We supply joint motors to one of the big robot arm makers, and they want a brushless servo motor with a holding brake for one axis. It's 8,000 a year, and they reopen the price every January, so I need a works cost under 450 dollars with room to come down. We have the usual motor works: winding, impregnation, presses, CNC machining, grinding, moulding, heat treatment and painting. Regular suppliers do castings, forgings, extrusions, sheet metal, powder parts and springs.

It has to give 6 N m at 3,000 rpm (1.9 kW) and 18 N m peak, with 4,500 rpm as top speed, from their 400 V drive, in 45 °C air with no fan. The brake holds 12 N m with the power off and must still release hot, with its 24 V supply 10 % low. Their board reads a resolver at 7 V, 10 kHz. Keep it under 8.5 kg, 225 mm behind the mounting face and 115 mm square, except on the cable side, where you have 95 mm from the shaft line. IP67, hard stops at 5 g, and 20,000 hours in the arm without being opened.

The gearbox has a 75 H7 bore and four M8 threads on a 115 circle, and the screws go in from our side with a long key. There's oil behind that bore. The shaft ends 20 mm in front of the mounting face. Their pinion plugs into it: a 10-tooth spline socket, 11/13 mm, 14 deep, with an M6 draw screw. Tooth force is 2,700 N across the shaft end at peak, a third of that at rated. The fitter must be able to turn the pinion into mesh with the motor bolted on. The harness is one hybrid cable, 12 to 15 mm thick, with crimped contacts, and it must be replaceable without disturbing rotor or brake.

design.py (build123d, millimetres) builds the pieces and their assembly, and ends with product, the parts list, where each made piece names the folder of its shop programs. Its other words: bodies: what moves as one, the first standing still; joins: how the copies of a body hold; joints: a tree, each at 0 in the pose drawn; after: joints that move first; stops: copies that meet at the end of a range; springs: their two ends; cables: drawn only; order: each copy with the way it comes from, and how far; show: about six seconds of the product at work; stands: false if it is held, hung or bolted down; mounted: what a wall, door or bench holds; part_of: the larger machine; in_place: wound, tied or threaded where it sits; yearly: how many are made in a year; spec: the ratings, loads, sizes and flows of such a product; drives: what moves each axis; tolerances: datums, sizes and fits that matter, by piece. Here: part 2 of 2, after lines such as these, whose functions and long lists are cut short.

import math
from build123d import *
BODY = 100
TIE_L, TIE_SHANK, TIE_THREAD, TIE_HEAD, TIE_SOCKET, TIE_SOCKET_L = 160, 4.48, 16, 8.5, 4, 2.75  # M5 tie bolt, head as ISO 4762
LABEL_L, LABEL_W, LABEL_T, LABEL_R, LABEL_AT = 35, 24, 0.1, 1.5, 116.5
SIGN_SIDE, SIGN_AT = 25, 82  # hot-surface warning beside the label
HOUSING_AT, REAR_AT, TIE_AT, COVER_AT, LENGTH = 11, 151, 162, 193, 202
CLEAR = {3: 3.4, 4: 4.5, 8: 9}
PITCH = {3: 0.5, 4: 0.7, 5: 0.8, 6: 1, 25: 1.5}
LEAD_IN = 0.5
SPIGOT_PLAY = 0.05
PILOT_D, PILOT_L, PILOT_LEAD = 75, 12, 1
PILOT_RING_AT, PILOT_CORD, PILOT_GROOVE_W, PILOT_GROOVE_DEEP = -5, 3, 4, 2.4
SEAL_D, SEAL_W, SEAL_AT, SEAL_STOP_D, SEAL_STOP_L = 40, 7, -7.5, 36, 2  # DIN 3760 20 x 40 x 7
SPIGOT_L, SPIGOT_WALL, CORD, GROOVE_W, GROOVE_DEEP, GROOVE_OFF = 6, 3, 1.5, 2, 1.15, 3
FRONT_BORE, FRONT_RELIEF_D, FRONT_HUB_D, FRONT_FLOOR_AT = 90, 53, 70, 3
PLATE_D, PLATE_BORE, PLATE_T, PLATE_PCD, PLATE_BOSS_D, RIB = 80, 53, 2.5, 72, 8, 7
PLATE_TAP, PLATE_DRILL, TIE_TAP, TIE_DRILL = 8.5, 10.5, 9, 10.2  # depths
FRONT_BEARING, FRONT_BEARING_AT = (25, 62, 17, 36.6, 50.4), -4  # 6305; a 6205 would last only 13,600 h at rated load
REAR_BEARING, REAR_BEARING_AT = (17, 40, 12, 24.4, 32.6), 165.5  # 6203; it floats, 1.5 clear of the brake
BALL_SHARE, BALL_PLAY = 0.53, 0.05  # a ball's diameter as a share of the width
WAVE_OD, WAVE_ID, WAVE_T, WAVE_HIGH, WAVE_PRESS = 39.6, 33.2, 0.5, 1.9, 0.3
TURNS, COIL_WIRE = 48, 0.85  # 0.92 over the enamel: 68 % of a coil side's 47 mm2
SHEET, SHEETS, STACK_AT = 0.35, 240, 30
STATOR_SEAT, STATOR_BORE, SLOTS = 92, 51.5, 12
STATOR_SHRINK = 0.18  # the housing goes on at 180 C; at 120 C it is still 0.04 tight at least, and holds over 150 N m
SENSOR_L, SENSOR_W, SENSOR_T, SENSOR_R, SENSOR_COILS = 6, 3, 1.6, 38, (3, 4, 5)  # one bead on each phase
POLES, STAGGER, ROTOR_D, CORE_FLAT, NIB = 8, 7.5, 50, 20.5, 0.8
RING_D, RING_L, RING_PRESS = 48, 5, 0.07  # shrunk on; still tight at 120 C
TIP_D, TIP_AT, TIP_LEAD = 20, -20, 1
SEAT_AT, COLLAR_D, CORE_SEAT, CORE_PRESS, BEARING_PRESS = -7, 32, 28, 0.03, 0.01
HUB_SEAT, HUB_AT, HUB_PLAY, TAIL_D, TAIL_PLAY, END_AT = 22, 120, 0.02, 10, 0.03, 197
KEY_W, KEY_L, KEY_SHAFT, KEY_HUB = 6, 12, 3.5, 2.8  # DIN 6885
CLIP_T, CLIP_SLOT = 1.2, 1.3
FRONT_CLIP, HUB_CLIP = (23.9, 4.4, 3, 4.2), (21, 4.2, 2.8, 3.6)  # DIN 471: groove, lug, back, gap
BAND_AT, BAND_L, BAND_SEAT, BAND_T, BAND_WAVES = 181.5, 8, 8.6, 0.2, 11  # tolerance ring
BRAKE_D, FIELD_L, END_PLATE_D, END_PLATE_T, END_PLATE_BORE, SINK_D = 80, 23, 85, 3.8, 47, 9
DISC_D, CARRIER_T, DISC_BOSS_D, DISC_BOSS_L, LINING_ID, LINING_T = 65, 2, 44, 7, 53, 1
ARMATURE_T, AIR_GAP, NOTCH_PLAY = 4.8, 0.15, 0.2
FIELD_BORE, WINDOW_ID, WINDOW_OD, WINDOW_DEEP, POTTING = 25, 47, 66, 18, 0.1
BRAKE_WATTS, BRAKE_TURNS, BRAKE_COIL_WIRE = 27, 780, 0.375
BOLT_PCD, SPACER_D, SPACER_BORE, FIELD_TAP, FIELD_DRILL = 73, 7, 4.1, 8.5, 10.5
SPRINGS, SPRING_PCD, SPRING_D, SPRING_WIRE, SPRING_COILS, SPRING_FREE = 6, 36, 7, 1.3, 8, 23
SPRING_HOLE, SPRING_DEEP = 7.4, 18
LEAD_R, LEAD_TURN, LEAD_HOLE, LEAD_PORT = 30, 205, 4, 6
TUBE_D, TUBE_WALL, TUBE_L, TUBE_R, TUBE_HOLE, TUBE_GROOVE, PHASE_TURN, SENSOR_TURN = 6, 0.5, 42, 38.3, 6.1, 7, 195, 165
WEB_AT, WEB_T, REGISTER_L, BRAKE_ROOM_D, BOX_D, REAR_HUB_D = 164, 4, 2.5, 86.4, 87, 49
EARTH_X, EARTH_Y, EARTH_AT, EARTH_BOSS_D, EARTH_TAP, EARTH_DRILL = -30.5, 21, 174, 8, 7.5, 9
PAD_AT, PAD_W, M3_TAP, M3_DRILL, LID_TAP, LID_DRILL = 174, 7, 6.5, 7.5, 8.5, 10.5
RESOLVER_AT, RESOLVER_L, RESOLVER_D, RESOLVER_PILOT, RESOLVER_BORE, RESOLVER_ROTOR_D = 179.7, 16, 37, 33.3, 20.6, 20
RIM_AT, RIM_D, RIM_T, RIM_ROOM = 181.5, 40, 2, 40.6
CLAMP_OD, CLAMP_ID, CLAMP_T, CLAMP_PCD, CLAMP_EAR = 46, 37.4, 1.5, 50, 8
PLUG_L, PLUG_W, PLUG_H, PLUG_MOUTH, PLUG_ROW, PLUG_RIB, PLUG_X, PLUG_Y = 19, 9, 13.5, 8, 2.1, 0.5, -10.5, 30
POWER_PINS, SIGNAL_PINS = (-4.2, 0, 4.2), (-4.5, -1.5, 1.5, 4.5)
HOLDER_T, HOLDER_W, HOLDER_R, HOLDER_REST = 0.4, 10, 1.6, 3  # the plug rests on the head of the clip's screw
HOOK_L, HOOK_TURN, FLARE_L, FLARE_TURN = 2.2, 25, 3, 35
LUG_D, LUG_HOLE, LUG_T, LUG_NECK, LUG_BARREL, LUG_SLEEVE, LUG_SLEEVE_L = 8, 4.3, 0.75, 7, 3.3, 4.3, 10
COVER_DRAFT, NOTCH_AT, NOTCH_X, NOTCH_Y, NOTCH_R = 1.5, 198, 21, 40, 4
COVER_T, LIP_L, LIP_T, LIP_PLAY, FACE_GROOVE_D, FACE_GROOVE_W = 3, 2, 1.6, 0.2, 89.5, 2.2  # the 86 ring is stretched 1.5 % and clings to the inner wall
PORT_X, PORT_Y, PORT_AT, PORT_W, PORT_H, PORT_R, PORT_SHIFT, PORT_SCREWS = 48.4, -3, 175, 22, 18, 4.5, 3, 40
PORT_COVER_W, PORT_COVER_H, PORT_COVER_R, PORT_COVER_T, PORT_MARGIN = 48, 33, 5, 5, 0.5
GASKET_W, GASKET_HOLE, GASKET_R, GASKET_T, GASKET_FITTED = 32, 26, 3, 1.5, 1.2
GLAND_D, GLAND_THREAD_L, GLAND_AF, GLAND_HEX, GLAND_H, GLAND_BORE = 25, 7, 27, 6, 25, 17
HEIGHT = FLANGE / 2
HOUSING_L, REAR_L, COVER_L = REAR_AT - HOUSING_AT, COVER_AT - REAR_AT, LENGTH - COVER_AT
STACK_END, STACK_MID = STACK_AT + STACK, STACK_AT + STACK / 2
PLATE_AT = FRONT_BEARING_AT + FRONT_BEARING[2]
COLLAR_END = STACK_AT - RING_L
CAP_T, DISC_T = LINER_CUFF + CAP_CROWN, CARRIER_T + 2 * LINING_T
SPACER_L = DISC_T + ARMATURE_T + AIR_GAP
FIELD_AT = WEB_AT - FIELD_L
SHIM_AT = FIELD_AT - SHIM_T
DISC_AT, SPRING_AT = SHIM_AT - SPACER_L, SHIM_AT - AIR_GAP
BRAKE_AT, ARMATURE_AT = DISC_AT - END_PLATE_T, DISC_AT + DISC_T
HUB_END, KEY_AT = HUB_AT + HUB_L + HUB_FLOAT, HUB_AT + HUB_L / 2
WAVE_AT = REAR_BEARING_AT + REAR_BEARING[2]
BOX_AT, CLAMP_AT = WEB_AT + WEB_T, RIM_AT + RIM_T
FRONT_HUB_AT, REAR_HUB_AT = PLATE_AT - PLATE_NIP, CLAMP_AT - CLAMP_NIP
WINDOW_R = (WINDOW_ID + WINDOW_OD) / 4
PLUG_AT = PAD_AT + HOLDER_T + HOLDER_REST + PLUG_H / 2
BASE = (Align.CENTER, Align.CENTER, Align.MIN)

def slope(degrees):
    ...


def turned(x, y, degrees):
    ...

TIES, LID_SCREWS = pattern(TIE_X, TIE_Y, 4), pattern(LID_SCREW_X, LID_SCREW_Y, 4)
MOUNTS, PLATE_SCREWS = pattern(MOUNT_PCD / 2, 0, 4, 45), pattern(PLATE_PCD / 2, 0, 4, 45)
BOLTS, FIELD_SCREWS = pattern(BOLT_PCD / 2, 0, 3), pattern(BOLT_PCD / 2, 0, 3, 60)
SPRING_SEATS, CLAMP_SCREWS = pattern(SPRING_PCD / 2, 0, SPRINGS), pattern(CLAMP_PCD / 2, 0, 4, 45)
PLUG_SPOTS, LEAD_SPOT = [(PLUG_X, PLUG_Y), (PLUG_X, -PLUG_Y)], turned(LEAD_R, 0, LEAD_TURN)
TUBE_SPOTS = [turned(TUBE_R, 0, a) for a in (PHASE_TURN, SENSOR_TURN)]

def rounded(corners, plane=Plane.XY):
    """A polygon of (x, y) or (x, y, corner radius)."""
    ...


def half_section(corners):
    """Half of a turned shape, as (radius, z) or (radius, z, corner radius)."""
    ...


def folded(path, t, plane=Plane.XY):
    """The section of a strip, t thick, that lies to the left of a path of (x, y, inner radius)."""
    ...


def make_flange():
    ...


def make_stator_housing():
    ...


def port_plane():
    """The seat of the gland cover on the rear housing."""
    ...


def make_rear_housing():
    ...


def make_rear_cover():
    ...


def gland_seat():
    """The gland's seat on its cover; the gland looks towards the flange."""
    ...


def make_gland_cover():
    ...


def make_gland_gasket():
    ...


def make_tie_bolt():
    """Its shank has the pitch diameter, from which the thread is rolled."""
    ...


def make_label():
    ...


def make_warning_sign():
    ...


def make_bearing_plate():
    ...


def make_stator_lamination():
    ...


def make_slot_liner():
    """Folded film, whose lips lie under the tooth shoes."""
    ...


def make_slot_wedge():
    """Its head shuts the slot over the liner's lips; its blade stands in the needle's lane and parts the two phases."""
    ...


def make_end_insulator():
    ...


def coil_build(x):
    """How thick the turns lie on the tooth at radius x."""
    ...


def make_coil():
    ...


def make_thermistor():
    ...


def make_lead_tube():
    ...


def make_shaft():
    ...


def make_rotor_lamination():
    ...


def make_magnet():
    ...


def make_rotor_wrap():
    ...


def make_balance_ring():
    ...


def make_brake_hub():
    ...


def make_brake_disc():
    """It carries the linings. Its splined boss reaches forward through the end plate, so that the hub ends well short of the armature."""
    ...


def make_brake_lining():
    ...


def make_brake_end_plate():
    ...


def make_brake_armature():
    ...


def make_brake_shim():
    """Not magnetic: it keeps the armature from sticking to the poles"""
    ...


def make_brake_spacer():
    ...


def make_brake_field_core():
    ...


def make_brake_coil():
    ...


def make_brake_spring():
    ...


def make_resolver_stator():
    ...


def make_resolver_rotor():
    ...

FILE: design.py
def make_tolerance_ring():
    wave = (TAIL_D - BAND_SEAT) / 2
    with BuildPart() as ring:
        with BuildSketch():
            Circle(BAND_SEAT / 2 + BAND_T)
            with PolarLocations(BAND_SEAT / 2 + 0.02, BAND_WAVES):
                Circle(wave)
            Circle(BAND_SEAT / 2, mode=Mode.SUBTRACT)
            with Locations((-BAND_SEAT / 2, 0)):
                Rectangle(2 * wave, 2 * BAND_T, mode=Mode.SUBTRACT)
        extrude(amount=BAND_L - BAND_T)
    return ring.part


def clamp_outline():
    with BuildSketch() as outline:
        Circle(CLAMP_OD / 2)
        with Locations(*CLAMP_SCREWS):
            Circle(CLAMP_EAR / 2)
        fillet(outline.vertices().filter_by(lambda v: abs(math.hypot(v.X, v.Y) - CLAMP_OD / 2) < 0.01 and min(math.dist((v.X, v.Y), p) for p in CLAMP_SCREWS) < CLAMP_EAR), CLAMP_EAR / 2)
    return outline.sketch


def make_resolver_clamp():
    with BuildPart() as clamp:
        with BuildSketch():
            add(clamp_outline())
            Circle(CLAMP_ID / 2, mode=Mode.SUBTRACT)
            with Locations(*CLAMP_SCREWS):
                Circle(CLEAR[3] / 2, mode=Mode.SUBTRACT)
        extrude(amount=CLAMP_T)
    return clamp.part


def clip_path():
    """The clip's outer face: its base, legs, the hooks over the plug's edges and their lead-in."""
    knee = Vector(PLUG_W / 2 + HOLDER_T, HOLDER_T + HOLDER_REST + PLUG_H + HOLDER_T * slope(HOOK_TURN / 2))
    nose = knee + Vector(turned(0, HOOK_L, HOOK_TURN))
    tip = nose + Vector(turned(0, FLARE_L, -FLARE_TURN))
    side = [(knee.X, 0, HOLDER_R), (knee.X, knee.Y, HOLDER_R), (nose.X, nose.Y, HOLDER_R), (tip.X, tip.Y)]
    return [(-c[0], *c[1:]) for c in side[::-1]] + side


def make_plug_clip():
    with BuildPart() as clip:
        extrude(folded(clip_path(), HOLDER_T, Plane.YZ), amount=HOLDER_W / 2, both=True)
        Hole(CLEAR[3] / 2, HOLDER_REST)
    return clip.part


def make_plug(pins, key):
    """A free-hanging plug; its mouth looks along x."""
    nose, top = PLUG_L / 2, PLUG_H / 2
    with BuildPart() as plug:
        Box(PLUG_L, PLUG_W, PLUG_H)
        with GridLocations(HOLDER_W + 1.4, 0, 2, 1):  # grip ribs, on both sides of the clip
            Box(1, PLUG_W + 2 * PLUG_RIB, PLUG_H)
        extrude(rounded([(nose - 4, top), (nose - 1, top), (nose - 4, top + 1.4)], Plane.XZ), amount=PLUG_W / 6, both=True)  # catch for the mate's latch
        with BuildSketch(Plane.YZ.offset(nose)):  # keyed mouth with its pins
            Rectangle(PLUG_W - 1.6, PLUG_H - 1.6)
            with Locations((PLUG_W / 2 - 1, key)):
                Rectangle(1.6, 1, mode=Mode.SUBTRACT)
            with Locations(*[(row, z) for row in (PLUG_ROW, -PLUG_ROW) for z in pins]):
                Rectangle(1.1, 1.1, mode=Mode.SUBTRACT)
        extrude(amount=-PLUG_MOUTH, mode=Mode.SUBTRACT)
    return plug.part


def make_power_plug():
    return make_plug(POWER_PINS, POWER_PINS[-1] / 2)


def make_feedback_plug():
    return make_plug(SIGNAL_PINS, 0)


def make_earth_lug():
    with BuildPart() as lug:
        with BuildSketch():
            Circle(LUG_D / 2)
            Rectangle(LUG_NECK, 0.85 * LUG_BARREL, align=(Align.MIN, Align.CENTER))
            Circle(LUG_HOLE / 2, mode=Mode.SUBTRACT)
        extrude(amount=LUG_T)
        with BuildSketch(Plane.YZ.offset(LUG_NECK - 0.5)):
            with Locations((0, LUG_BARREL / 2)):
                Circle(LUG_SLEEVE / 2)
        extrude(amount=LUG_SLEEVE_L)
    return lug.part


# Standard parts


def make_cap_screw(d, length):
    """ISO 4762"""
    head, socket = {3: (5.5, 2.5), 4: (7, 3)}[d]
    with BuildPart() as screw:
        revolve(half_section([(0, -length), (0.38 * d, -length), (d / 2, 0.12 * d - length), (d / 2, 0), (head / 2, 0), (head / 2, 0.9 * d), (0.45 * head, d), (0, d)]), Axis.Z)
        with BuildSketch(Plane.XY.offset(d)):
            RegularPolygon(socket / 2, 6, major_radius=False)
        extrude(amount=-0.55 * d, mode=Mode.SUBTRACT)
    return screw.part


def make_countersunk_screw(d, length):
    """ISO 10642"""
    with BuildPart() as screw:
        revolve(half_section([(0, -length), (0.4 * d, -length), (d / 2, 0.1 * d - length), (d / 2, -0.62 * d), (1.12 * d, 0), (0, 0)]), Axis.Z)
        with BuildSketch():
            RegularPolygon(0.3125 * d, 6, major_radius=False)
        extrude(amount=-0.44 * d, mode=Mode.SUBTRACT)
    return screw.part


LOCK_WASHER = {4: (4.1, 7.6, 0.9), 5: (5.1, 9.2, 1.2)}  # DIN 127 B: bore, outside, thickness


def make_lock_washer(d):
    bore, outside, t = LOCK_WASHER[d]
    with BuildPart() as washer:
        Cylinder(outside / 2, t, align=BASE)
        Hole(bore / 2)
        with Locations(Location((outside / 2, 0, t / 2), (30, 0, 0))):
            Box(outside / 2, 0.3, 4 * t, mode=Mode.SUBTRACT)
    return washer.part


def ball_track(size, play=0):
    """Half section of the room that the balls sweep."""
    bore, outside, width = size[:3]
    with BuildSketch(Plane.XZ) as track:
        with Locations(((bore + outside) / 4, width / 2)):
            Circle(BALL_SHARE * width / 2 - play)
    return track.sketch


def make_inner_ring(size):
    bore, _, width, outside, _ = size
    with BuildPart() as ring:
        Cylinder(outside / 2, width, align=BASE)
        Hole(bore / 2)
        chamfer(ring.edges().filter_by(GeomType.CIRCLE), LEAD_IN)
        revolve(ball_track(size), Axis.Z, mode=Mode.SUBTRACT)
    return ring.part


def make_outer_ring(size):
    """With the balls and both seals, which lie a little below its faces."""
    _, outside, width, inner, land = size
    r, ball = outside / 2, inner / 2 + BALL_PLAY
    with BuildPart() as ring:
        revolve(half_section([(ball, 0.3), (land / 2, 0.3), (land / 2, 0), (r - LEAD_IN, 0), (r, LEAD_IN), (r, width - LEAD_IN), (r - LEAD_IN, width), (land / 2, width),
                              (land / 2, width - 0.3), (ball, width - 0.3)]), Axis.Z)
        revolve(ball_track(size, BALL_PLAY), Axis.Z)
    return ring.part


def make_o_ring(bore, cord):
    with BuildPart() as ring:
        Torus((bore + cord) / 2, cord / 2)
    return ring.part


def make_shaft_seal():
    """The air side lies on z = 0; the sprung lip faces the oil at +z, the dust lip the motor."""
    r, h, w = TIP_D / 2, (SEAL_D - TIP_D) / 2, SEAL_W
    case = [(0.93, 0), (1, 0.1), (1, 0.9), (0.93, 1), (0.76, 1), (0.72, 0.95), (0.72, 0.28)]
    lips = [(0.3, 0.28), (0.25, 0.42), (0.3, 0.56), (0.3, 0.76), (0.36, 0.8), (0.36, 0.88), (0.3, 0.95), (0.23, 0.95), (0, 0.72), (0.2, 0.28), (0.2, 0.18), (0, 0.1), (0, 0.04), (0.22, 0)]
    with BuildPart() as seal:
        with BuildSketch(Plane.XZ):
            Polygon(*[(r + a * h, b * w) for a, b in case], *[(r + a * w, b * w) for a, b in lips], align=None)
            with Locations((r + 0.34 * w, 0.66 * w)):
                Circle(0.07 * w)  # garter spring
        revolve(axis=Axis.Z)
    return seal.part


def make_circlip(size):
    groove, lug, back, gap = size
    inner, across = groove / 2, gap / 2 + 2
    with BuildPart() as ring:
        with BuildSketch():
            with Locations((0, 0.2 * back)):
                Circle(inner + 0.8 * back)
            with Locations((-across, -0.6 * inner), (across, -0.6 * inner)):
                Rectangle(4, inner + lug, align=(Align.CENTER, Align.MAX))
            Circle(inner + lug, mode=Mode.INTERSECT)
            Circle(inner, mode=Mode.SUBTRACT)
            Rectangle(gap, inner + 2 * lug, align=(Align.CENTER, Align.MAX), mode=Mode.SUBTRACT)
            down = math.sqrt((inner + lug - 2) ** 2 - across**2)
            with Locations((-across, -down), (across, -down)):
                Circle(1, mode=Mode.SUBTRACT)
        extrude(amount=CLIP_T)
    return ring.part


def make_key():
    with BuildPart() as key:
        with BuildSketch():
            SlotOverall(KEY_L, KEY_W)
        extrude(amount=KEY_W)
        chamfer(key.faces().sort_by(Axis.Z)[0].edges() + key.faces().sort_by(Axis.Z)[-1].edges(), 0.3)
    return key.part


def make_wave_washer():
    """It preloads both bearings."""
    rise = (WAVE_HIGH + WAVE_PRESS - WAVE_T) / 2
    edges = [Edge.make_spline([(*turned(d / 2, 0, a), rise + rise * math.cos(math.radians(3 * a))) for a in range(0, 360, 10)], periodic=True) for d in (WAVE_ID, WAVE_OD)]
    with BuildPart() as washer:
        extrude(Face.make_surface_from_curves(*edges), amount=WAVE_T, dir=(0, 0, 1))
    return washer.part


def make_cable_gland():
    r, bore, corners = GLAND_D / 2, GLAND_BORE / 2, 0.57 * GLAND_AF
    with BuildPart() as gland:
        revolve(half_section([(bore, 0), (corners, 0), (corners, GLAND_HEX - 0.6), (corners - 1, GLAND_HEX), (r - 0.5, GLAND_HEX), (r - 0.5, GLAND_HEX + 1), (corners, GLAND_HEX + 1),
                              (corners, 0.6 * GLAND_H), (0.48 * GLAND_AF, 0.64 * GLAND_H), (0.48 * GLAND_AF, GLAND_H, 4), (bore, GLAND_H)]), Axis.Z)
        with BuildSketch():
            RegularPolygon(GLAND_AF / 2, 6, major_radius=False)
        extrude(amount=GLAND_H, mode=Mode.INTERSECT)
        revolve(half_section([(bore, 0), (r, 0), (r, 0.7 - GLAND_THREAD_L), (r - 0.7, -GLAND_THREAD_L), (bore, -GLAND_THREAD_L)]), Axis.Z)
    return gland.part


def make_blanking_pin():
    """Shuts the gland until the arm's harness is fitted."""
    with BuildPart() as pin:
        revolve(half_section([(0, GLAND_HEX), (GLAND_BORE / 2 - LEAD_IN, GLAND_HEX), (GLAND_BORE / 2, GLAND_HEX + 1), (GLAND_BORE / 2, GLAND_H), (GLAND_BORE / 2 + 1.5, GLAND_H),
                              (GLAND_BORE / 2 + 1.5, GLAND_H + 2, 1), (0, GLAND_H + 2)]), Axis.Z)
    return pin.part


# Places: the motor lies along x on the edge of its flange, shaft end first

MOTOR = Location(Plane.YZ) * Pos(0, HEIGHT, 0)
OVER = Rot(180, 0, 0)


def at(z, turn=0, spot=(0, 0)):
    return MOTOR * Pos(*spot, z) * Rot(0, 0, turn)


def on_port(out, along=0):
    return at(REAR_AT) * Location(port_plane()) * Pos(along, 0, out)


def coil_end(r):
    return STACK_END + CAP_T + coil_build(r)


SENSOR_SEATS = [at(coil_end(SENSOR_R), 360 / SLOTS * k) * Pos(SENSOR_R, 0, 0) * Rot(0, -180 / SLOTS, 0) for k in SENSOR_COILS]

if __name__ == "__main__":
    stator_sheet, rotor_sheet, liner, cap, coil, magnet = make_stator_lamination(), make_rotor_lamination(), make_slot_liner(), make_end_insulator(), make_coil(), make_magnet()
    ring, spring, spacer, clip = make_balance_ring(), make_brake_spring(), make_brake_spacer(), make_plug_clip()
    wedge, bead, tube, lining = make_slot_wedge(), make_thermistor(), make_lead_tube(), make_brake_lining()
    m3x6, m4x10, m4x12, m4x20, tie_bolt = make_cap_screw(3, 6), make_cap_screw(4, 10), make_cap_screw(4, 12), make_countersunk_screw(4, 20), make_tie_bolt()
    tie_washer = make_lock_washer(5)
    rows = [at(STACK_MID), at(STACK_MID) * OVER]  # the two halves of the rotor, back to back
    assembly = Compound(children=[
        at(0) * make_flange(),  # Flange-1
        at(HOUSING_AT) * make_stator_housing(),  # Stator housing-1
        at(REAR_AT) * make_rear_housing(),  # Rear housing-1
        at(COVER_AT) * make_rear_cover(),  # Rear cover-1
        Pos(LABEL_AT, 0, HEIGHT + BODY / 2) * make_label(),  # Label-1
        Pos(SIGN_AT, 0, HEIGHT + BODY / 2) * make_warning_sign(),  # Warning sign-1
        at(PILOT_RING_AT) * make_o_ring(70, PILOT_CORD),  # Pilot O-ring-1
        at(HOUSING_AT + GROOVE_OFF) * make_o_ring(FRONT_BORE - 2 * CORD, CORD),  # Front O-ring-1
        at(REAR_AT - GROOVE_OFF) * make_o_ring(STATOR_SEAT - 2 * CORD, CORD),  # Rear O-ring-1
        at(COVER_AT + GROOVE_DEEP / 2) * make_o_ring(FACE_GROOVE_D - FACE_GROOVE_W, CORD),  # Cover O-ring-1
        at(SEAL_AT) * OVER * make_shaft_seal(),  # Shaft seal-1
        *[at(TIE_AT, 0, p) * tie_washer for p in TIES],  # Tie washer
        *[at(TIE_AT + LOCK_WASHER[5][2], 0, p) * tie_bolt for p in TIES],  # Tie bolt
        *[at(NOTCH_AT, 0, p) * m4x12 for p in LID_SCREWS],  # Cover screw with thread lock
        at(FRONT_BEARING_AT) * make_outer_ring(FRONT_BEARING),  # Front bearing outer ring-1
        at(FRONT_BEARING_AT) * make_inner_ring(FRONT_BEARING),  # Front bearing inner ring-1
        at(PLATE_AT) * make_bearing_plate(),  # Bearing plate-1
        *[at(PLATE_AT + PLATE_T, 0, p) * m4x10 for p in PLATE_SCREWS],  # Bearing plate screw with thread lock
        at(REAR_BEARING_AT) * make_outer_ring(REAR_BEARING),  # Rear bearing outer ring-1
        at(REAR_BEARING_AT) * make_inner_ring(REAR_BEARING),  # Rear bearing inner ring-1
        at(WAVE_AT - WAVE_PRESS / 2) * make_wave_washer(),  # Wave washer-1
        *[at(STACK_AT + k * SHEET) * stator_sheet for k in range(SHEETS)],  # Stator lamination
        *[at(STACK_MID, 360 / SLOTS * (k + 0.5)) * liner for k in range(SLOTS)],  # Slot liner
        *[place * cap for place in (at(STACK_AT) * OVER, at(STACK_END))],  # End insulator
        *[at(STACK_MID, 360 / SLOTS * k) * coil for k in range(SLOTS)],  # Stator coil
        *[at(STACK_MID, 360 / SLOTS * (k + 0.5)) * wedge for k in range(SLOTS)],  # Slot wedge
        *[seat * bead for seat in SENSOR_SEATS],  # Thermistor
        *[at(BRAKE_AT, 0, p) * tube for p in TUBE_SPOTS],  # Lead tube
        at(0) * make_shaft(),  # Shaft-1
        *[at(z) * ring for z in (COLLAR_END, STACK_END)],  # Balance ring
        *[rows[1] * Pos(0, 0, (SHEETS // 2 - 1 - k) * SHEET) * rotor_sheet for k in range(SHEETS // 2)],  # Rotor lamination
        *[rows[0] * Pos(0, 0, k * SHEET) * rotor_sheet for k in range(SHEETS // 2)],  # Rotor lamination
        *[row * Rot(0, 0, STAGGER / 2 + 360 / POLES * k) * magnet for row in rows[::-1] for k in range(POLES)],  # Rotor magnet
        at(STACK_AT) * make_rotor_wrap(),  # Rotor wrap-1
        at(FRONT_BEARING_AT - CLIP_T) * make_circlip(FRONT_CLIP),  # Bearing circlip-1
        at(KEY_AT, 0, (HUB_SEAT / 2 - KEY_SHAFT, 0)) * Rot(0, 90, 0) * make_key(),  # Key-1
        at(HUB_AT) * make_brake_hub(),  # Brake hub-1
        at(HUB_END) * make_circlip(HUB_CLIP),  # Hub circlip-1
        at(BRAKE_AT) * make_brake_end_plate(),  # Brake end plate-1
        at(DISC_AT + LINING_T) * make_brake_disc(),  # Brake friction disc-1
        *[at(z) * lining for z in (DISC_AT, ARMATURE_AT - LINING_T)],  # Brake lining
        at(ARMATURE_AT) * make_brake_armature(),  # Brake armature-1
        at(SHIM_AT) * make_brake_shim(),  # Brake shim-1
        at(FIELD_AT) * make_brake_field_core(),  # Brake field core-1
        at(FIELD_AT) * make_brake_coil(),  # Brake coil-1
        *[at(SPRING_AT, 0, p) * spring for p in SPRING_SEATS],  # Brake spring
        *[at(DISC_AT, 0, p) * spacer for p in BOLTS],  # Brake spacer
        *[at(BRAKE_AT, 0, p) * OVER * m4x20 for p in BOLTS],  # Brake bolt with thread lock
        *[at(BOX_AT, 0, p) * m4x10 for p in FIELD_SCREWS],  # Brake mounting screw with thread lock
        at(BAND_AT + BAND_T / 2) * make_tolerance_ring(),  # Tolerance ring-1
        at(RESOLVER_AT) * make_resolver_rotor(),  # Resolver rotor-1
        at(RESOLVER_AT) * make_resolver_stator(),  # Resolver stator-1
        at(CLAMP_AT) * make_resolver_clamp(),  # Resolver clamp-1
        *[at(CLAMP_AT + CLAMP_T, 0, p) * m3x6 for p in CLAMP_SCREWS],  # Clamp screw with thread lock
        *[at(PAD_AT, 0, p) * clip for p in PLUG_SPOTS],  # Plug clip
        *[at(PAD_AT + HOLDER_T, 0, p) * m3x6 for p in PLUG_SPOTS],  # Clip screw with thread lock
        at(PLUG_AT, 0, PLUG_SPOTS[0]) * make_feedback_plug(),  # Feedback plug-1
        at(PLUG_AT, 0, PLUG_SPOTS[1]) * make_power_plug(),  # Power plug-1
        at(EARTH_AT, -90, (EARTH_X, EARTH_Y)) * make_earth_lug(),  # Earth lug-1
        at(EARTH_AT + LUG_T, 0, (EARTH_X, EARTH_Y)) * make_lock_washer(4),  # Earth washer-1
        at(EARTH_AT + LUG_T + LOCK_WASHER[4][2], 0, (EARTH_X, EARTH_Y)) * make_cap_screw(4, 8),  # Earth screw-1
        on_port(GASKET_FITTED - GASKET_T) * make_gland_gasket(),  # Gland gasket-1
        on_port(0) * make_gland_cover(),  # Gland cover-1
        *[on_port(PORT_COVER_T, side * PORT_SCREWS / 2) * m4x10 for side in (1, -1)],  # Gland cover screw with thread lock
        on_port(0) * gland_seat() * make_cable_gland(),  # Cable gland-1
        on_port(0) * gland_seat() * make_blanking_pin(),  # Blanking pin-1
    ])


# What the product lists need

AFT, FORE, SIDE = [1, 0, 0], [-1, 0, 0], [0, 1, 0]
GREY = "#bdbeb3 paint"
PHASE_WIRE, LINK_WIRE, BRAKE_WIRE, SENSOR_WIRE, RESOLVER_WIRE = 1.8, 1.4, 1.4, 1, 3
LINK_AT, LINK_R, SKIRT_R, LEAD_BEND = STACK_END + 10.3, (29.8, 31.4, 33, 34.6), 41, 6


def world(x, y, z):
    return [round(z, 2), round(x, 2), round(y + HEIGHT, 2)]


def polar(r, degrees, z):
    return (*turned(r, 0, degrees), z)


def way(x, y, z):
    return [round(z, 3), round(x, 3), round(y, 3)]


def wire(d, colour, points, first=None, last=None):
    """A lead through points given across and along the motor, with the ways in which it leaves and arrives."""
    steps = [(Vector(b) - Vector(a)).normalized() for a, b in zip(points, points[1:])]
    ways = [Vector(first) if first else steps[0], *(a + b for a, b in zip(steps, steps[1:])), Vector(last) if last else steps[-1]]
    return {"d": d, "finish": colour, "through": [["frame", world(*p), way(*w.normalized())] for p, w in zip(points, ways)]}


def to_plug(start, heading, side, row, pin, reach, behind=12):
    """Points on a slack curve from start to a contact at the back of a plug: side 1 is the feedback plug, -1 the power plug."""
    end = Vector(PLUG_X - PLUG_L / 2, side * (PLUG_Y + row * PLUG_ROW), PLUG_AT + pin)
    curve = Edge.make_bezier(start, Vector(start) + Vector(heading) * reach, end - Vector(behind, 0, 0), end)
    return [tuple(curve @ (k / 8)) for k in range(9)]


def through_tube(d, colour, tube, lane, coil, side, row, pin):
    """A lead from the end of a coil, over the coil ends, up its lane (outward, sideways) in a tube and on to its plug."""
    r, start = TUBE_R + lane[0], 360 / SLOTS * coil
    turn, low = tube + math.degrees(lane[1] / r), coil_end(TUBE_R) + d / 2
    step = math.copysign(math.degrees(LEAD_BEND / r), start - turn)
    far = [polar(SENSOR_R + 1, start - step / 2, low), polar(SKIRT_R, (start + turn) / 2, low + 0.8)] if abs(start - turn) > 360 / SLOTS else []
    bend = [polar(r, turn + step * (1 - math.sin(a)), low + LEAD_BEND * (1 - math.cos(a))) for a in map(math.radians, range(0, 91, 18))]
    inside = [polar(r, turn, low + 2 * LEAD_BEND), polar(r, turn, WEB_AT)]
    return wire(d, colour, far + bend + inside + to_plug(polar(r, turn, BRAKE_AT + TUBE_L), (0, 0, 1), side, row, pin, 24), last=(1, 0, 0))


def bead_link(coil):
    """From one thermistor bead to the next."""
    a, half, z = 360 / SLOTS * coil, math.degrees(SENSOR_L / 2 / SENSOR_R), coil_end(SENSOR_R) + SENSOR_T / 2
    return wire(SENSOR_WIRE, "white plastic", [polar(SENSOR_R, turn, z) for turn in (a + half, a + 180 / SLOTS, a + 360 / SLOTS - half)])


def brake_lead(offset, row, colour):
    spot = turned(LEAD_R + offset, 0, LEAD_TURN)
    return wire(BRAKE_WIRE, colour, [(*spot, FIELD_AT + WINDOW_DEEP), (*spot, WEB_AT)] + to_plug((*spot, BOX_AT), (-0.1, 0, 1), -1, row, 0, 32), last=(1, 0, 0))


def link(coil, span, r):
    """The sleeved wire from one coil to the one that lies span teeth on."""
    a, b = 360 / SLOTS * coil, 360 / SLOTS * (coil + span)
    arch = [polar(r, a + (b - a) * k / (2 * span), LINK_AT) for k in range(1, 2 * span)]
    return wire(LINK_WIRE, "#e8dfc0 plastic", [polar(r, a + 2, coil_end(r)), *arch, polar(r, b - 2, coil_end(r))])


def copies(name, count, first=1):
    return [f"{name}-{k}" for k in range(first, first + count)]


def put(names, source=AFT, travel=40):
    return {"put": [names] if isinstance(names, str) else names, "from": source, "travel": travel}


def stacked(sheets):
    return [{"put": sheets[:1]}, *(put(sheet, AFT, 2) for sheet in sheets[1:])]


def made(folder, material, finish, **more):
    return {"folder": folder, "material": material, "finish": finish, **more}


def bought(name, material, finish, grams, **more):
    return {"bought": name, "material": material, "finish": finish, "grams": grams, **more}


def fit(d, z, size, position=None):
    return {"at": [d / 2, 0, z], "size": size, **({"position": position} if position else {})}


def level(r, z, place):
    return {"at": [r, 0, z], "place": place}


STATOR_SHEETS, ROTOR_SHEETS = copies("Stator lamination", SHEETS), copies("Rotor lamination", SHEETS)
ROTOR_STACKS = ROTOR_SHEETS[: SHEETS // 2], ROTOR_SHEETS[SHEETS // 2 :]
COILS, LINERS, WEDGES, MAGNETS = copies("Stator coil", SLOTS), copies("Slot liner", SLOTS), copies("Slot wedge", SLOTS), copies("Rotor magnet", 2 * POLES)
BEADS, LININGS, TUBES = copies("Thermistor", len(SENSOR_COILS)), copies("Brake lining", 2), copies("Lead tube", 2)
GLAND = "brass cable gland M25 x 1.5 with FKM seal and blanking pin, cable 10 to 17 mm, IP68"
RESOLVER = "brushless resolver size 15, one speed, 7 V 10 kHz"
BEARING = "deep groove ball bearing {}-2RS C3, ACM seals and polyurea grease for 150 C, base oil 12 cSt at 100 C"

product = {
    "name": "Robot axis servo motor with brake and resolver",
    "yearly": 8000,
    "part_of": "industrial robot arm",
    "stands": False,
    "mounted": ["Flange-1"],
    "pieces": {
        "Flange": made("flange", "aluminium A356", "aluminium",
                       threads=[{"male": False, "d": 5, "pitch": PITCH[5], "from": [x, y, HOUSING_AT], "to": [x, y, HOUSING_AT - TIE_TAP]} for x, y in TIES]),
        "Stator housing": made("stator_housing", "aluminium 6063-T6", GREY),
        "Rear housing": made("rear_housing", "aluminium A356", GREY),
        "Rear cover": made("rear_cover", "aluminium A380", GREY),
        "Gland cover": made("gland_cover", "aluminium A380", GREY),
        "Gland gasket": made("gland_gasket", "rubber FKM", "black rubber"),
        "Label": made("label", "PET", "white plastic"),
        "Warning sign": bought("self-adhesive warning sign ISO 7010 W017, hot surface, 25 mm side, for 150 C", "PET", "yellow plastic", 0.1),
        "Tie bolt": made("tie_bolt", "bolt steel 23MnB4", GREY, threads=[{"male": True, "d": 5, "pitch": PITCH[5], "from": [0, 0, TIE_THREAD - TIE_L], "to": [0, 0, -TIE_L]}]),
        "Bearing plate": made("bearing_plate", "structural steel S355", "zinc steel"),
        "Stator lamination": made("stator_lamination", "electrical steel M270-35A", "dark grey steel"),
        "Slot liner": made("slot_liner", "PPSU", "#e3cf9a plastic"),
        "Slot wedge": made("slot_wedge", "PPSU", "#e3cf9a plastic"),
        "Lead tube": made("lead_tube", "PPSU", "#e3cf9a plastic"),
        "End insulator": made("end_insulator", "PPS-GF40", "black plastic"),
        "Shaft": made("shaft", "alloy steel 42CrMo4", "steel"),
        "Rotor lamination": made("rotor_lamination", "electrical steel M270-35A", "dark grey steel"),
        "Balance ring": made("balance_ring", "brass C360", "brass"),
        "Brake hub": made("brake_hub", "sintered steel", "steel"),
        "Brake friction disc": made("friction_disc", "sintered steel", "steel"),
        "Brake end plate": made("brake_end_plate", "mild steel S235", "dark grey steel"),
        "Brake armature": made("brake_armature", "mild steel S235", "dark grey steel"),
        "Brake shim": made("brake_shim", "stainless steel 304", "stainless steel"),
        "Brake field core": made("brake_field_core", "mild steel S235", "zinc steel"),
        "Brake spacer": made("brake_spacer", "free-cutting steel 11SMnPb30", "zinc steel"),
        "Brake spring": made("brake_spring", "spring steel", "steel"),
        "Resolver clamp": made("resolver_clamp", "structural steel S355", "zinc steel"),
        "Plug clip": made("plug_clip", "stainless spring steel 301", "stainless steel", flexible=True),
        "Stator coil": bought(f"enamelled copper wire {COIL_WIRE}, class H, {TURNS} turns wound on the tooth", "copper", "copper", 52),
        "Rotor magnet": bought("arc magnet NdFeB N42SH, 15.4 x 4.2 x 42", "neodymium", "nickel", 16),
        "Rotor wrap": bought("glass banding tape with epoxy resin", "glass fibre", "#3c4034 plastic", 21),
        "Thermistor": bought("PTC thermistor 155 C, one bead of a triplet DIN 44082", "epoxy", "blue plastic", 0.3),
        "Brake coil": bought(f"potted brake coil 24 V {BRAKE_WATTS} W, {BRAKE_TURNS} turns of {BRAKE_COIL_WIRE}, class H", "copper", "copper", 150),
        "Brake lining": bought(f"friction lining {DISC_D} x {LINING_ID} x {LINING_T} for holding brakes, resin-bonded aramid, static friction 0.45 on dry steel", "friction compound", "#4a3b2c plastic", 2),
        "Resolver stator": bought(RESOLVER, "steel, copper", "#59604f plastic", 65),
        "Resolver rotor": bought(RESOLVER, "steel, copper", "steel", 25),
        "Tolerance ring": bought("tolerance ring 10 x 8, shaft type", "spring steel", "steel", 0.4, flexible=True),
        "Power plug": bought("free-hanging plug, 6 poles, 4.2 pitch, keyed, 600 V 9 A, 16 A peak, rated to 125 C", "PA66", "white plastic", 4),
        "Feedback plug": bought("free-hanging plug, 8 poles, 3 pitch, keyed, 250 V 5 A, rated to 125 C", "PA66", "black plastic", 4),
        "Earth lug": bought("crimp ring terminal M4, 0.5-1.5 mm2", "copper, tinned", "tin", 0.6),
        "Cable gland": bought(GLAND, "brass", "nickel-plated", 55,
                              threads=[{"male": True, "d": GLAND_D, "pitch": PITCH[GLAND_D], "from": [0, 0, 0], "to": [0, 0, -GLAND_THREAD_L]}]),
        "Blanking pin": bought(GLAND, "PA6", "red plastic", 6),
        "Shaft seal": bought("rotary shaft seal 20 x 40 x 7, type AS, FKM", "rubber FKM", "#6b4f2a rubber", 13),
        "Wave washer": bought("wave spring washer for bearing 6203, 39.6 x 33.2 x 0.5, 3.55 high, 70 N at 1.9", "spring steel", "bright steel", 1.4, flexible=True),
        "Bearing circlip": bought("shaft circlip DIN 471 25 x 1.2, groove 23.9 x 1.3", "spring steel", "blackened spring steel", 1.8, flexible=True),
        "Hub circlip": bought("shaft circlip DIN 471 22 x 1.2, groove 21 x 1.3", "spring steel", "blackened spring steel", 1.5, flexible=True),
        "Key": bought("parallel key DIN6885 A 6 x 6 x 12, steel C45", "steel C45", "bright steel", 3),
        "Tie washer": bought("spring lock washer M5, DIN 127 B, 5.1 x 9.2 x 1.2", "zinc steel", GREY, 0.4),
        "Earth washer": bought("spring lock washer M4, DIN 127 B, 4.1 x 7.6 x 0.9", "zinc steel", "zinc steel", 0.2),
        "Front bearing outer ring": bought(BEARING.format(6305), "steel", "steel", 170),
        "Front bearing inner ring": bought(BEARING.format(6305), "steel", "steel", 60),
        "Rear bearing outer ring": bought(BEARING.format(6203), "steel", "steel", 48),
        "Rear bearing inner ring": bought(BEARING.format(6203), "steel", "steel", 17),
        "Pilot O-ring": {"bought": "ORING 70x3", "material": "rubber FKM", "finish": "black rubber"},
        "Front O-ring": {"bought": "ORING 87x1.5", "material": "rubber FKM"},
        "Rear O-ring": {"bought": "ORING 89x1.5", "material": "rubber FKM"},
        "Cover O-ring": {"bought": "ORING 86x1.5", "material": "rubber FKM"},
        "Cover screw with thread lock": {"bought": "ISO4762 M4x12", "finish": GREY},
        "Bearing plate screw with thread lock": {"bought": "ISO4762 M4x10"},
        "Brake mounting screw with thread lock": {"bought": "ISO4762 M4x10"},
        "Gland cover screw with thread lock": {"bought": "ISO4762 M4x10"},
        "Brake bolt with thread lock": {"bought": "ISO10642 M4x20"},
        "Earth screw": {"bought": "ISO4762 M4x8"},
        "Clamp screw with thread lock": {"bought": "ISO4762 M3x6"},
        "Clip screw with thread lock": {"bought": "ISO4762 M3x6"},
    },
    "bodies": {
        "frame": ["Flange-1"],
        # The friction disc turns with the rotor, but floats along the hub's teeth when the brake is open
        "rotor": ["Shaft-1", *ROTOR_SHEETS, *MAGNETS, "Rotor wrap-1", "Balance ring-1", "Balance ring-2", "Front bearing inner ring-1", "Rear bearing inner ring-1", "Bearing circlip-1",
                  "Key-1", "Brake hub-1", "Hub circlip-1", "Brake friction disc-1", *LININGS, "Tolerance ring-1", "Resolver rotor-1"],
        "armature": ["Brake armature-1"],
    },

    "joins": [
        *([a, b, "glue"] for stack in (STATOR_SHEETS, *ROTOR_STACKS) for a, b in zip(stack, stack[1:])),  # bonding varnish, baked in the stack
        *([sheet, "Stator housing-1", "press"] for sheet in STATOR_SHEETS),  # the bonded stack is shrunk in as one
        *([sheet, "Shaft-1", "press"] for sheet in ROTOR_SHEETS),  # each stack is pressed on as one, and keyed by its tabs
        *([coil, cap, "tie"] for coil in COILS for cap in copies("End insulator", 2)),
        # Impregnating resin bonds liners, wedges, insulators and thermistor to all that they touch
        *([liner, coil, "glue"] for liner, coil in zip(LINERS, COILS)), *([wedge, liner, "glue"] for wedge, liner in zip(WEDGES, LINERS)),
        ["End insulator-1", STATOR_SHEETS[0], "glue"], ["End insulator-2", STATOR_SHEETS[-1], "glue"],
        *([bead, COILS[k], "glue"] for bead, k in zip(BEADS, SENSOR_COILS)),
        *([tube, "Rear housing-1", "glue"] for tube in TUBES),
        *([magnet, ROTOR_STACKS[k // POLES][SHEETS // 4], "glue"] for k, magnet in enumerate(MAGNETS)),  # bonded along the whole stack
        *([magnet, "Rotor wrap-1", "glue"] for magnet in MAGNETS),
        *([ring, "Shaft-1", "press"] for ring in copies("Balance ring", 2)),  # shrunk on hot
        ["Front bearing inner ring-1", "Shaft-1", "press"], ["Rear bearing inner ring-1", "Shaft-1", "press"],
        ["Tolerance ring-1", "Resolver rotor-1", "press"],  # its waves press on the shaft's groove as well
        ["Shaft seal-1", "Flange-1", "press"],  # free, its rubber rim is 0.2 larger and its lips are smaller
        ["Brake coil-1", "Brake field core-1", "glue"],
        *([lining, "Brake friction disc-1", "glue"] for lining in LININGS),  # bonded hot, then ground together to 4 +-0.02
        ["Feedback plug-1", "Plug clip-1", "snap"], ["Power plug-1", "Plug clip-2", "snap"],
        ["Gland gasket-1", "Gland cover-1", "glue"],  # self-adhesive on that side
        ["Blanking pin-1", "Cable gland-1", "press"],  # the cap nut squeezes the gland's rubber round it
        ["Label-1", "Stator housing-1", "glue"],
        ["Warning sign-1", "Stator housing-1", "glue"],
    ],
    "joints": [
        {"name": "rotor", "type": "hinge", "on": "frame", "moves": "rotor", "at": world(0, 0, FRONT_BEARING_AT + FRONT_BEARING[2] / 2), "axis": AFT, "after": {"brake": AIR_GAP}},
        # The springs close the brake, and its coil opens it.
        {"name": "brake", "type": "slide", "on": "frame", "moves": "armature", "at": world(0, 0, ARMATURE_AT), "axis": AFT, "range": [0, AIR_GAP]},
    ],
    "stops": [{"joint": "brake", "at": 0, "between": ["Brake armature-1", LININGS[1]]}, {"joint": "brake", "at": AIR_GAP, "between": ["Brake armature-1", "Brake shim-1"]}],
    "springs": [{"copy": name, "from": ["armature", world(*p, SPRING_AT)], "to": ["frame", world(*p, FIELD_AT + SPRING_DEEP)]} for name, p in zip(copies("Brake spring", SPRINGS), SPRING_SEATS)],
    "drives": [{"joint": "rotor", "by": ["Stator coil-1", "Rotor wrap-1"], "rated": 6, "peak": 18, "speed": 27000, "brake": True}],
    # Rails, all from the arm's controller, where they are fused, through its harness and the two plugs:
    #   motor: three phases to 400 V from the axis drive, 4.8 A rated, 16 A peak; power plug 1, 3, 4; 1 mm2; star point in the coil ends
    #   brake: 24 V DC, 1.1 A from the brake relay, which the stop circuit opens; power plug 2 (plus) and 5 (minus)
    #   earth: power plug 6 to a screw of its own in the rear housing; 1 mm2
    #   resolver: 7 V 10 kHz, 50 mA, with sine and cosine back to the measuring board; feedback plug 1 to 6; its six wires are drawn as their screened sleeve
    #   thermistor: three beads in series, 2.5 V, 2 mA to the drive's temperature input; feedback plug 7 and 8
    "cables": [
        through_tube(PHASE_WIRE, "red plastic", PHASE_TURN, (-0.6, -1), 6, -1, -1, POWER_PINS[2]),
        through_tube(PHASE_WIRE, "white plastic", PHASE_TURN, (-0.6, 1), 7, -1, 1, POWER_PINS[0]),
        through_tube(PHASE_WIRE, "black plastic", PHASE_TURN, (1.2, 0), 8, -1, 1, POWER_PINS[2]),
        *(link(6 + phase + 3 * k, 3, LINK_R[phase]) for phase in range(3) for k in range(3)),
        link(3, 1, LINK_R[3]), link(4, 1, LINK_R[3]),
        brake_lead(-0.8, -1, "yellow plastic"), brake_lead(0.8, 1, "blue plastic"),
        wire(PHASE_WIRE, "green plastic", to_plug((EARTH_X, EARTH_Y - LUG_NECK - LUG_SLEEVE_L + 0.5, EARTH_AT + LUG_BARREL / 2), (0, -1, 0), -1, -1, POWER_PINS[0], 14), (0, -1, 0), (1, 0, 0)),
        through_tube(SENSOR_WIRE, "white plastic", SENSOR_TURN, (1, 0), SENSOR_COILS[0], 1, 1, SIGNAL_PINS[3]), *(bead_link(coil) for coil in SENSOR_COILS[:-1]),
        through_tube(SENSOR_WIRE, "white plastic", SENSOR_TURN, (-0.3, -1), SENSOR_COILS[-1], 1, 1, SIGNAL_PINS[2]),
        wire(RESOLVER_WIRE, "yellow plastic", to_plug(polar(RESOLVER_D / 2, 170, RESOLVER_AT + RESOLVER_L - 4), polar(1, 165, 0), 1, -1, 0, 17, 17), polar(1, 165, 0), (1, 0, 0)),
    ],
    "order": [
        # The sheets are bonded, and the stack's outside is ground, before the insulation goes on.
        {"group": "stator", "steps": [*stacked(STATOR_SHEETS), put("End insulator-1", FORE, 5), put("End insulator-2", AFT, 5), put(LINERS, AFT, 100),
                                      {"put": COILS, "in_place": "wound"}, put(WEDGES, AFT, 105), put(BEADS, AFT, 10)]},
        {"group": "housed stator", "steps": [{"put": ["Stator housing-1"]}, put("@stator", AFT, 135)]},
        {"group": "front stack", "steps": stacked(ROTOR_STACKS[0])},
        {"group": "rear stack", "steps": stacked(ROTOR_STACKS[1])},
        {"group": "rotor", "steps": [{"put": ["Shaft-1"]}, put("Balance ring-1", AFT, 175), put("@front stack", AFT, 170), put(MAGNETS[:POLES], AFT, 170),
                                     put("@rear stack", AFT, 130), put(MAGNETS[POLES:], AFT, 130), put("Balance ring-2", AFT, 85), {"put": ["Rotor wrap-1"], "in_place": "wound"},
                                     put("Key-1", SIDE, 25), put("Brake hub-1", AFT, 80), put("Hub circlip-1", AFT, 62)]},
        {"group": "lined disc", "steps": [{"put": ["Brake friction disc-1"]}, put(LININGS[0], FORE, 10), put(LININGS[1], AFT, 5)]},
        # A splined mandrel centres the disc until the bolts are tight; the springs then hold it there.
        {"group": "brake", "steps": [{"put": ["Brake field core-1"]}, put("Brake coil-1", FORE, 25), put("Brake shim-1", FORE, 10), put(copies("Brake spring", SPRINGS), FORE, 25),
                                     put(copies("Brake spacer", 3), FORE, 15), put("Brake armature-1", FORE, 15), put("@lined disc", FORE, 10), put("Brake end plate-1", FORE, 10),
                                     put(copies("Brake bolt with thread lock", 3), FORE, 25)]},
        # The brake is screwed on in plain view, and shuts bearing and wave washer in.
        {"group": "rear end", "steps": [{"put": ["Rear housing-1"]}, put("Wave washer-1", FORE, 40), put(["Rear bearing outer ring-1", "Rear bearing inner ring-1"], FORE, 40),
                                        put("@brake", FORE, 25), put(copies("Brake mounting screw with thread lock", 3), AFT, 40), put(TUBES, AFT, 70), put("Rear O-ring-1", FORE, 30)]},
        {"group": "cover", "steps": [{"put": ["Rear cover-1"]}, put("Cover O-ring-1", FORE, 10)]},
        {"group": "gland cover", "steps": [{"put": ["Gland cover-1"]}, put("Gland gasket-1", [0, -1, 0], 10), put(["Cable gland-1", "Blanking pin-1"], FORE, 12)]},
        {"group": "front end", "steps": [{"put": ["Flange-1"]}, put(["Front bearing outer ring-1", "Front bearing inner ring-1"], AFT, 25), put("Bearing plate-1", AFT, 10),
                                         put(copies("Bearing plate screw with thread lock", 4), AFT, 20), put("Front O-ring-1", AFT, 10)]},
        # The motor is built up round its rotor. For both bearings the shaft itself stands on the anvil and a sleeve presses on the inner ring, so no ball carries the force.
        # First it stands on the rear bearing's shoulder.
        {"put": ["@rotor"]},
        put("@front end", FORE, 45),
        put("Bearing circlip-1", FORE, 25),
        # Turned over, it stands on its front shoulder, on a tube 24 x 20.2 that reaches through the seal seat; the seal goes in afterwards.
        put("@housed stator", AFT, 190),
        # The stator's leads are drawn through their tubes as the rear end comes down, and the shaft is turned until the hub's teeth enter the disc.
        # The leads' contacts are latched in the plugs afterwards.
        put("@rear end", AFT, 80),
        put(copies("Tie washer", 4), AFT, 40),
        put(copies("Tie bolt", 4), AFT, 195),
        put("Shaft seal-1", FORE, 20),
        put("Tolerance ring-1", AFT, 20),
        put(["Resolver rotor-1", "Resolver stator-1"], AFT, 22),
        put("Resolver clamp-1", AFT, 18),
        put(copies("Clamp screw with thread lock", len(CLAMP_SCREWS)), AFT, 22),
        put("Earth lug-1", AFT, 28), put("Earth washer-1", AFT, 28), put("Earth screw-1", AFT, 32),
        put(copies("Plug clip", 2), AFT, 30),
        put(copies("Clip screw with thread lock", 2), AFT, 35),
        put(["Feedback plug-1", "Power plug-1"], AFT, 25),
        put("@cover", AFT, 10),
        put(copies("Cover screw with thread lock", 4), AFT, 20),
        put("@gland cover", SIDE, 10), put(copies("Gland cover screw with thread lock", 2), SIDE, 20),
        put("Label-1", [0, 0, 1], 10),
        put("Warning sign-1", [0, 0, 1], 10),
        put("Pilot O-ring-1", FORE, 20),
    ],
    "tolerances": {
        "Flange": {"general": "ISO 2768-mK", "datums": [[FRONT_BORE / 2, 0, 0], [PILOT_D / 2, 0, -1]], "features": [
            fit(PILOT_D, -1, "h7"), fit(FRONT_BEARING[1], PLATE_AT / 2, "H6", 0.02), fit(SEAL_D, SEAL_AT - SEAL_W / 2, "H8"), fit(FRONT_BORE - SPIGOT_PLAY, HOUSING_AT + 1, "h7", 0.03),
            level(FRONT_BEARING[1] / 2 - 1, FRONT_BEARING_AT, 0.03), level(FRONT_HUB_D / 2 - 1, FRONT_HUB_AT, 0.03), level(BODY / 2 - 1, HOUSING_AT, 0.05)]},
        "Stator housing": {"general": "ISO 2768-mK", "datums": [[(FRONT_BORE + BODY) / 4, 0, 0], [STATOR_SEAT / 2, 0, HOUSING_L - SPIGOT_L]], "features": [
            fit(STATOR_SEAT, HOUSING_L - SPIGOT_L, "H7"), fit(FRONT_BORE, SPIGOT_L, "H7", 0.04), level(BODY / 2 - 1, HOUSING_L, 0.08)]},
        "Rear housing": {"general": "ISO 2768-mK", "datums": [[(STATOR_SEAT + BODY) / 4, 0, 0], [(STATOR_SEAT - SPIGOT_PLAY) / 2, 0, -1]], "features": [
            fit(STATOR_SEAT - SPIGOT_PLAY, -1, "h7"), fit(REAR_BEARING[1], WAVE_AT - REAR_AT - 1, "H6", 0.02), fit(RESOLVER_PILOT, RESOLVER_AT - REAR_AT + 0.5, "H7", 0.02),
            fit(BRAKE_D, WEB_AT - REAR_AT - 1, "H8", 0.03), level(REAR_HUB_D / 2, WEB_AT - REAR_AT, 0.05), level(REAR_BEARING[1] / 2 - 1, WAVE_AT + WAVE_HIGH - REAR_AT, 0.05),
            level(RIM_ROOM / 2 - 1, RIM_AT - REAR_AT, 0.03), level(RIM_ROOM / 2 + 1, REAR_HUB_AT - REAR_AT, 0.03)]},  # these two set the clamp's nip on the resolver's rim
        "Shaft": {"general": "ISO 2768-mK", "datums": [[COLLAR_D / 2 - 2, 0, PLATE_AT]], "features": [
            fit(FRONT_BEARING[0] + BEARING_PRESS, PLATE_AT / 2, "h5"), fit(REAR_BEARING[0] + BEARING_PRESS, REAR_BEARING_AT + 1, "h5"),  # about k5 on the bearings' sizes
            level(REAR_BEARING[0] / 2 + 1, REAR_BEARING_AT, 0.1), level(-HUB_SEAT / 2 - 1, HUB_AT, 0.1)]},
        "Brake field core": {"general": "ISO 2768-mK", "datums": [[WINDOW_R, 0, FIELD_L]], "features": [fit(BRAKE_D - SPIGOT_PLAY, FIELD_L - 2, "h8"), level(FIELD_BORE / 2 + 1, 0, 0.05)]},
        "Stator lamination": {"features": [fit(STATOR_SEAT + STATOR_SHRINK, SHEET / 2, [0, 0.03])]},  # ground on the bonded stack; the shrink fit rests on it
        "Rotor lamination": {"features": [{"at": [-CORE_SEAT / 2, 0, SHEET / 2], "size": [-0.055, 0.01]}]},  # the punched bore is tight on the shaft all through this band
        "Balance ring": {"general": "ISO 2768-mK", "features": [fit(CORE_SEAT + CORE_PRESS - RING_PRESS, RING_L / 2, "H7")]},
        # These three set the brake's air gap.
        "Brake friction disc": {"general": "ISO 2768-mK", "datums": [[DISC_D / 2 - 2, 0, 0]], "features": [level(DISC_D / 2 - 2, CARRIER_T, 0.02)]},
        "Brake armature": {"general": "ISO 2768-mK", "datums": [[WINDOW_R, 0, 0]], "features": [level(WINDOW_R, ARMATURE_T, 0.01)]},
        "Brake spacer": {"general": "ISO 2768-mK", "datums": [[SPACER_D / 2 - 0.5, 0, 0]], "features": [level(SPACER_D / 2 - 0.5, SPACER_L, 0.01)]},
    },
    "show": [
        {"move": {"brake": AIR_GAP}, "seconds": 0.4},
        {"move": {"rotor": 1080}, "seconds": 2.4},
        {"move": {"rotor": 450}, "seconds": 1.5},
        {"move": {"rotor": 720}, "seconds": 1.2},
        {"move": {"brake": 0}, "seconds": 0.5},
    ],
    "spec": {"grams": 7800, "volts": 400, "watts": 1900, "rpm": 4500, "ip": 67, "mates": [["Flange-1", "PCD 115"]],
             "loads": [{"joint": "rotor", "newton_metres": 18}, {"on": "Shaft-1", "newtons": 2700, "way": [0, 0, -1], "at": world(0, 0, TIP_AT)}]},
}
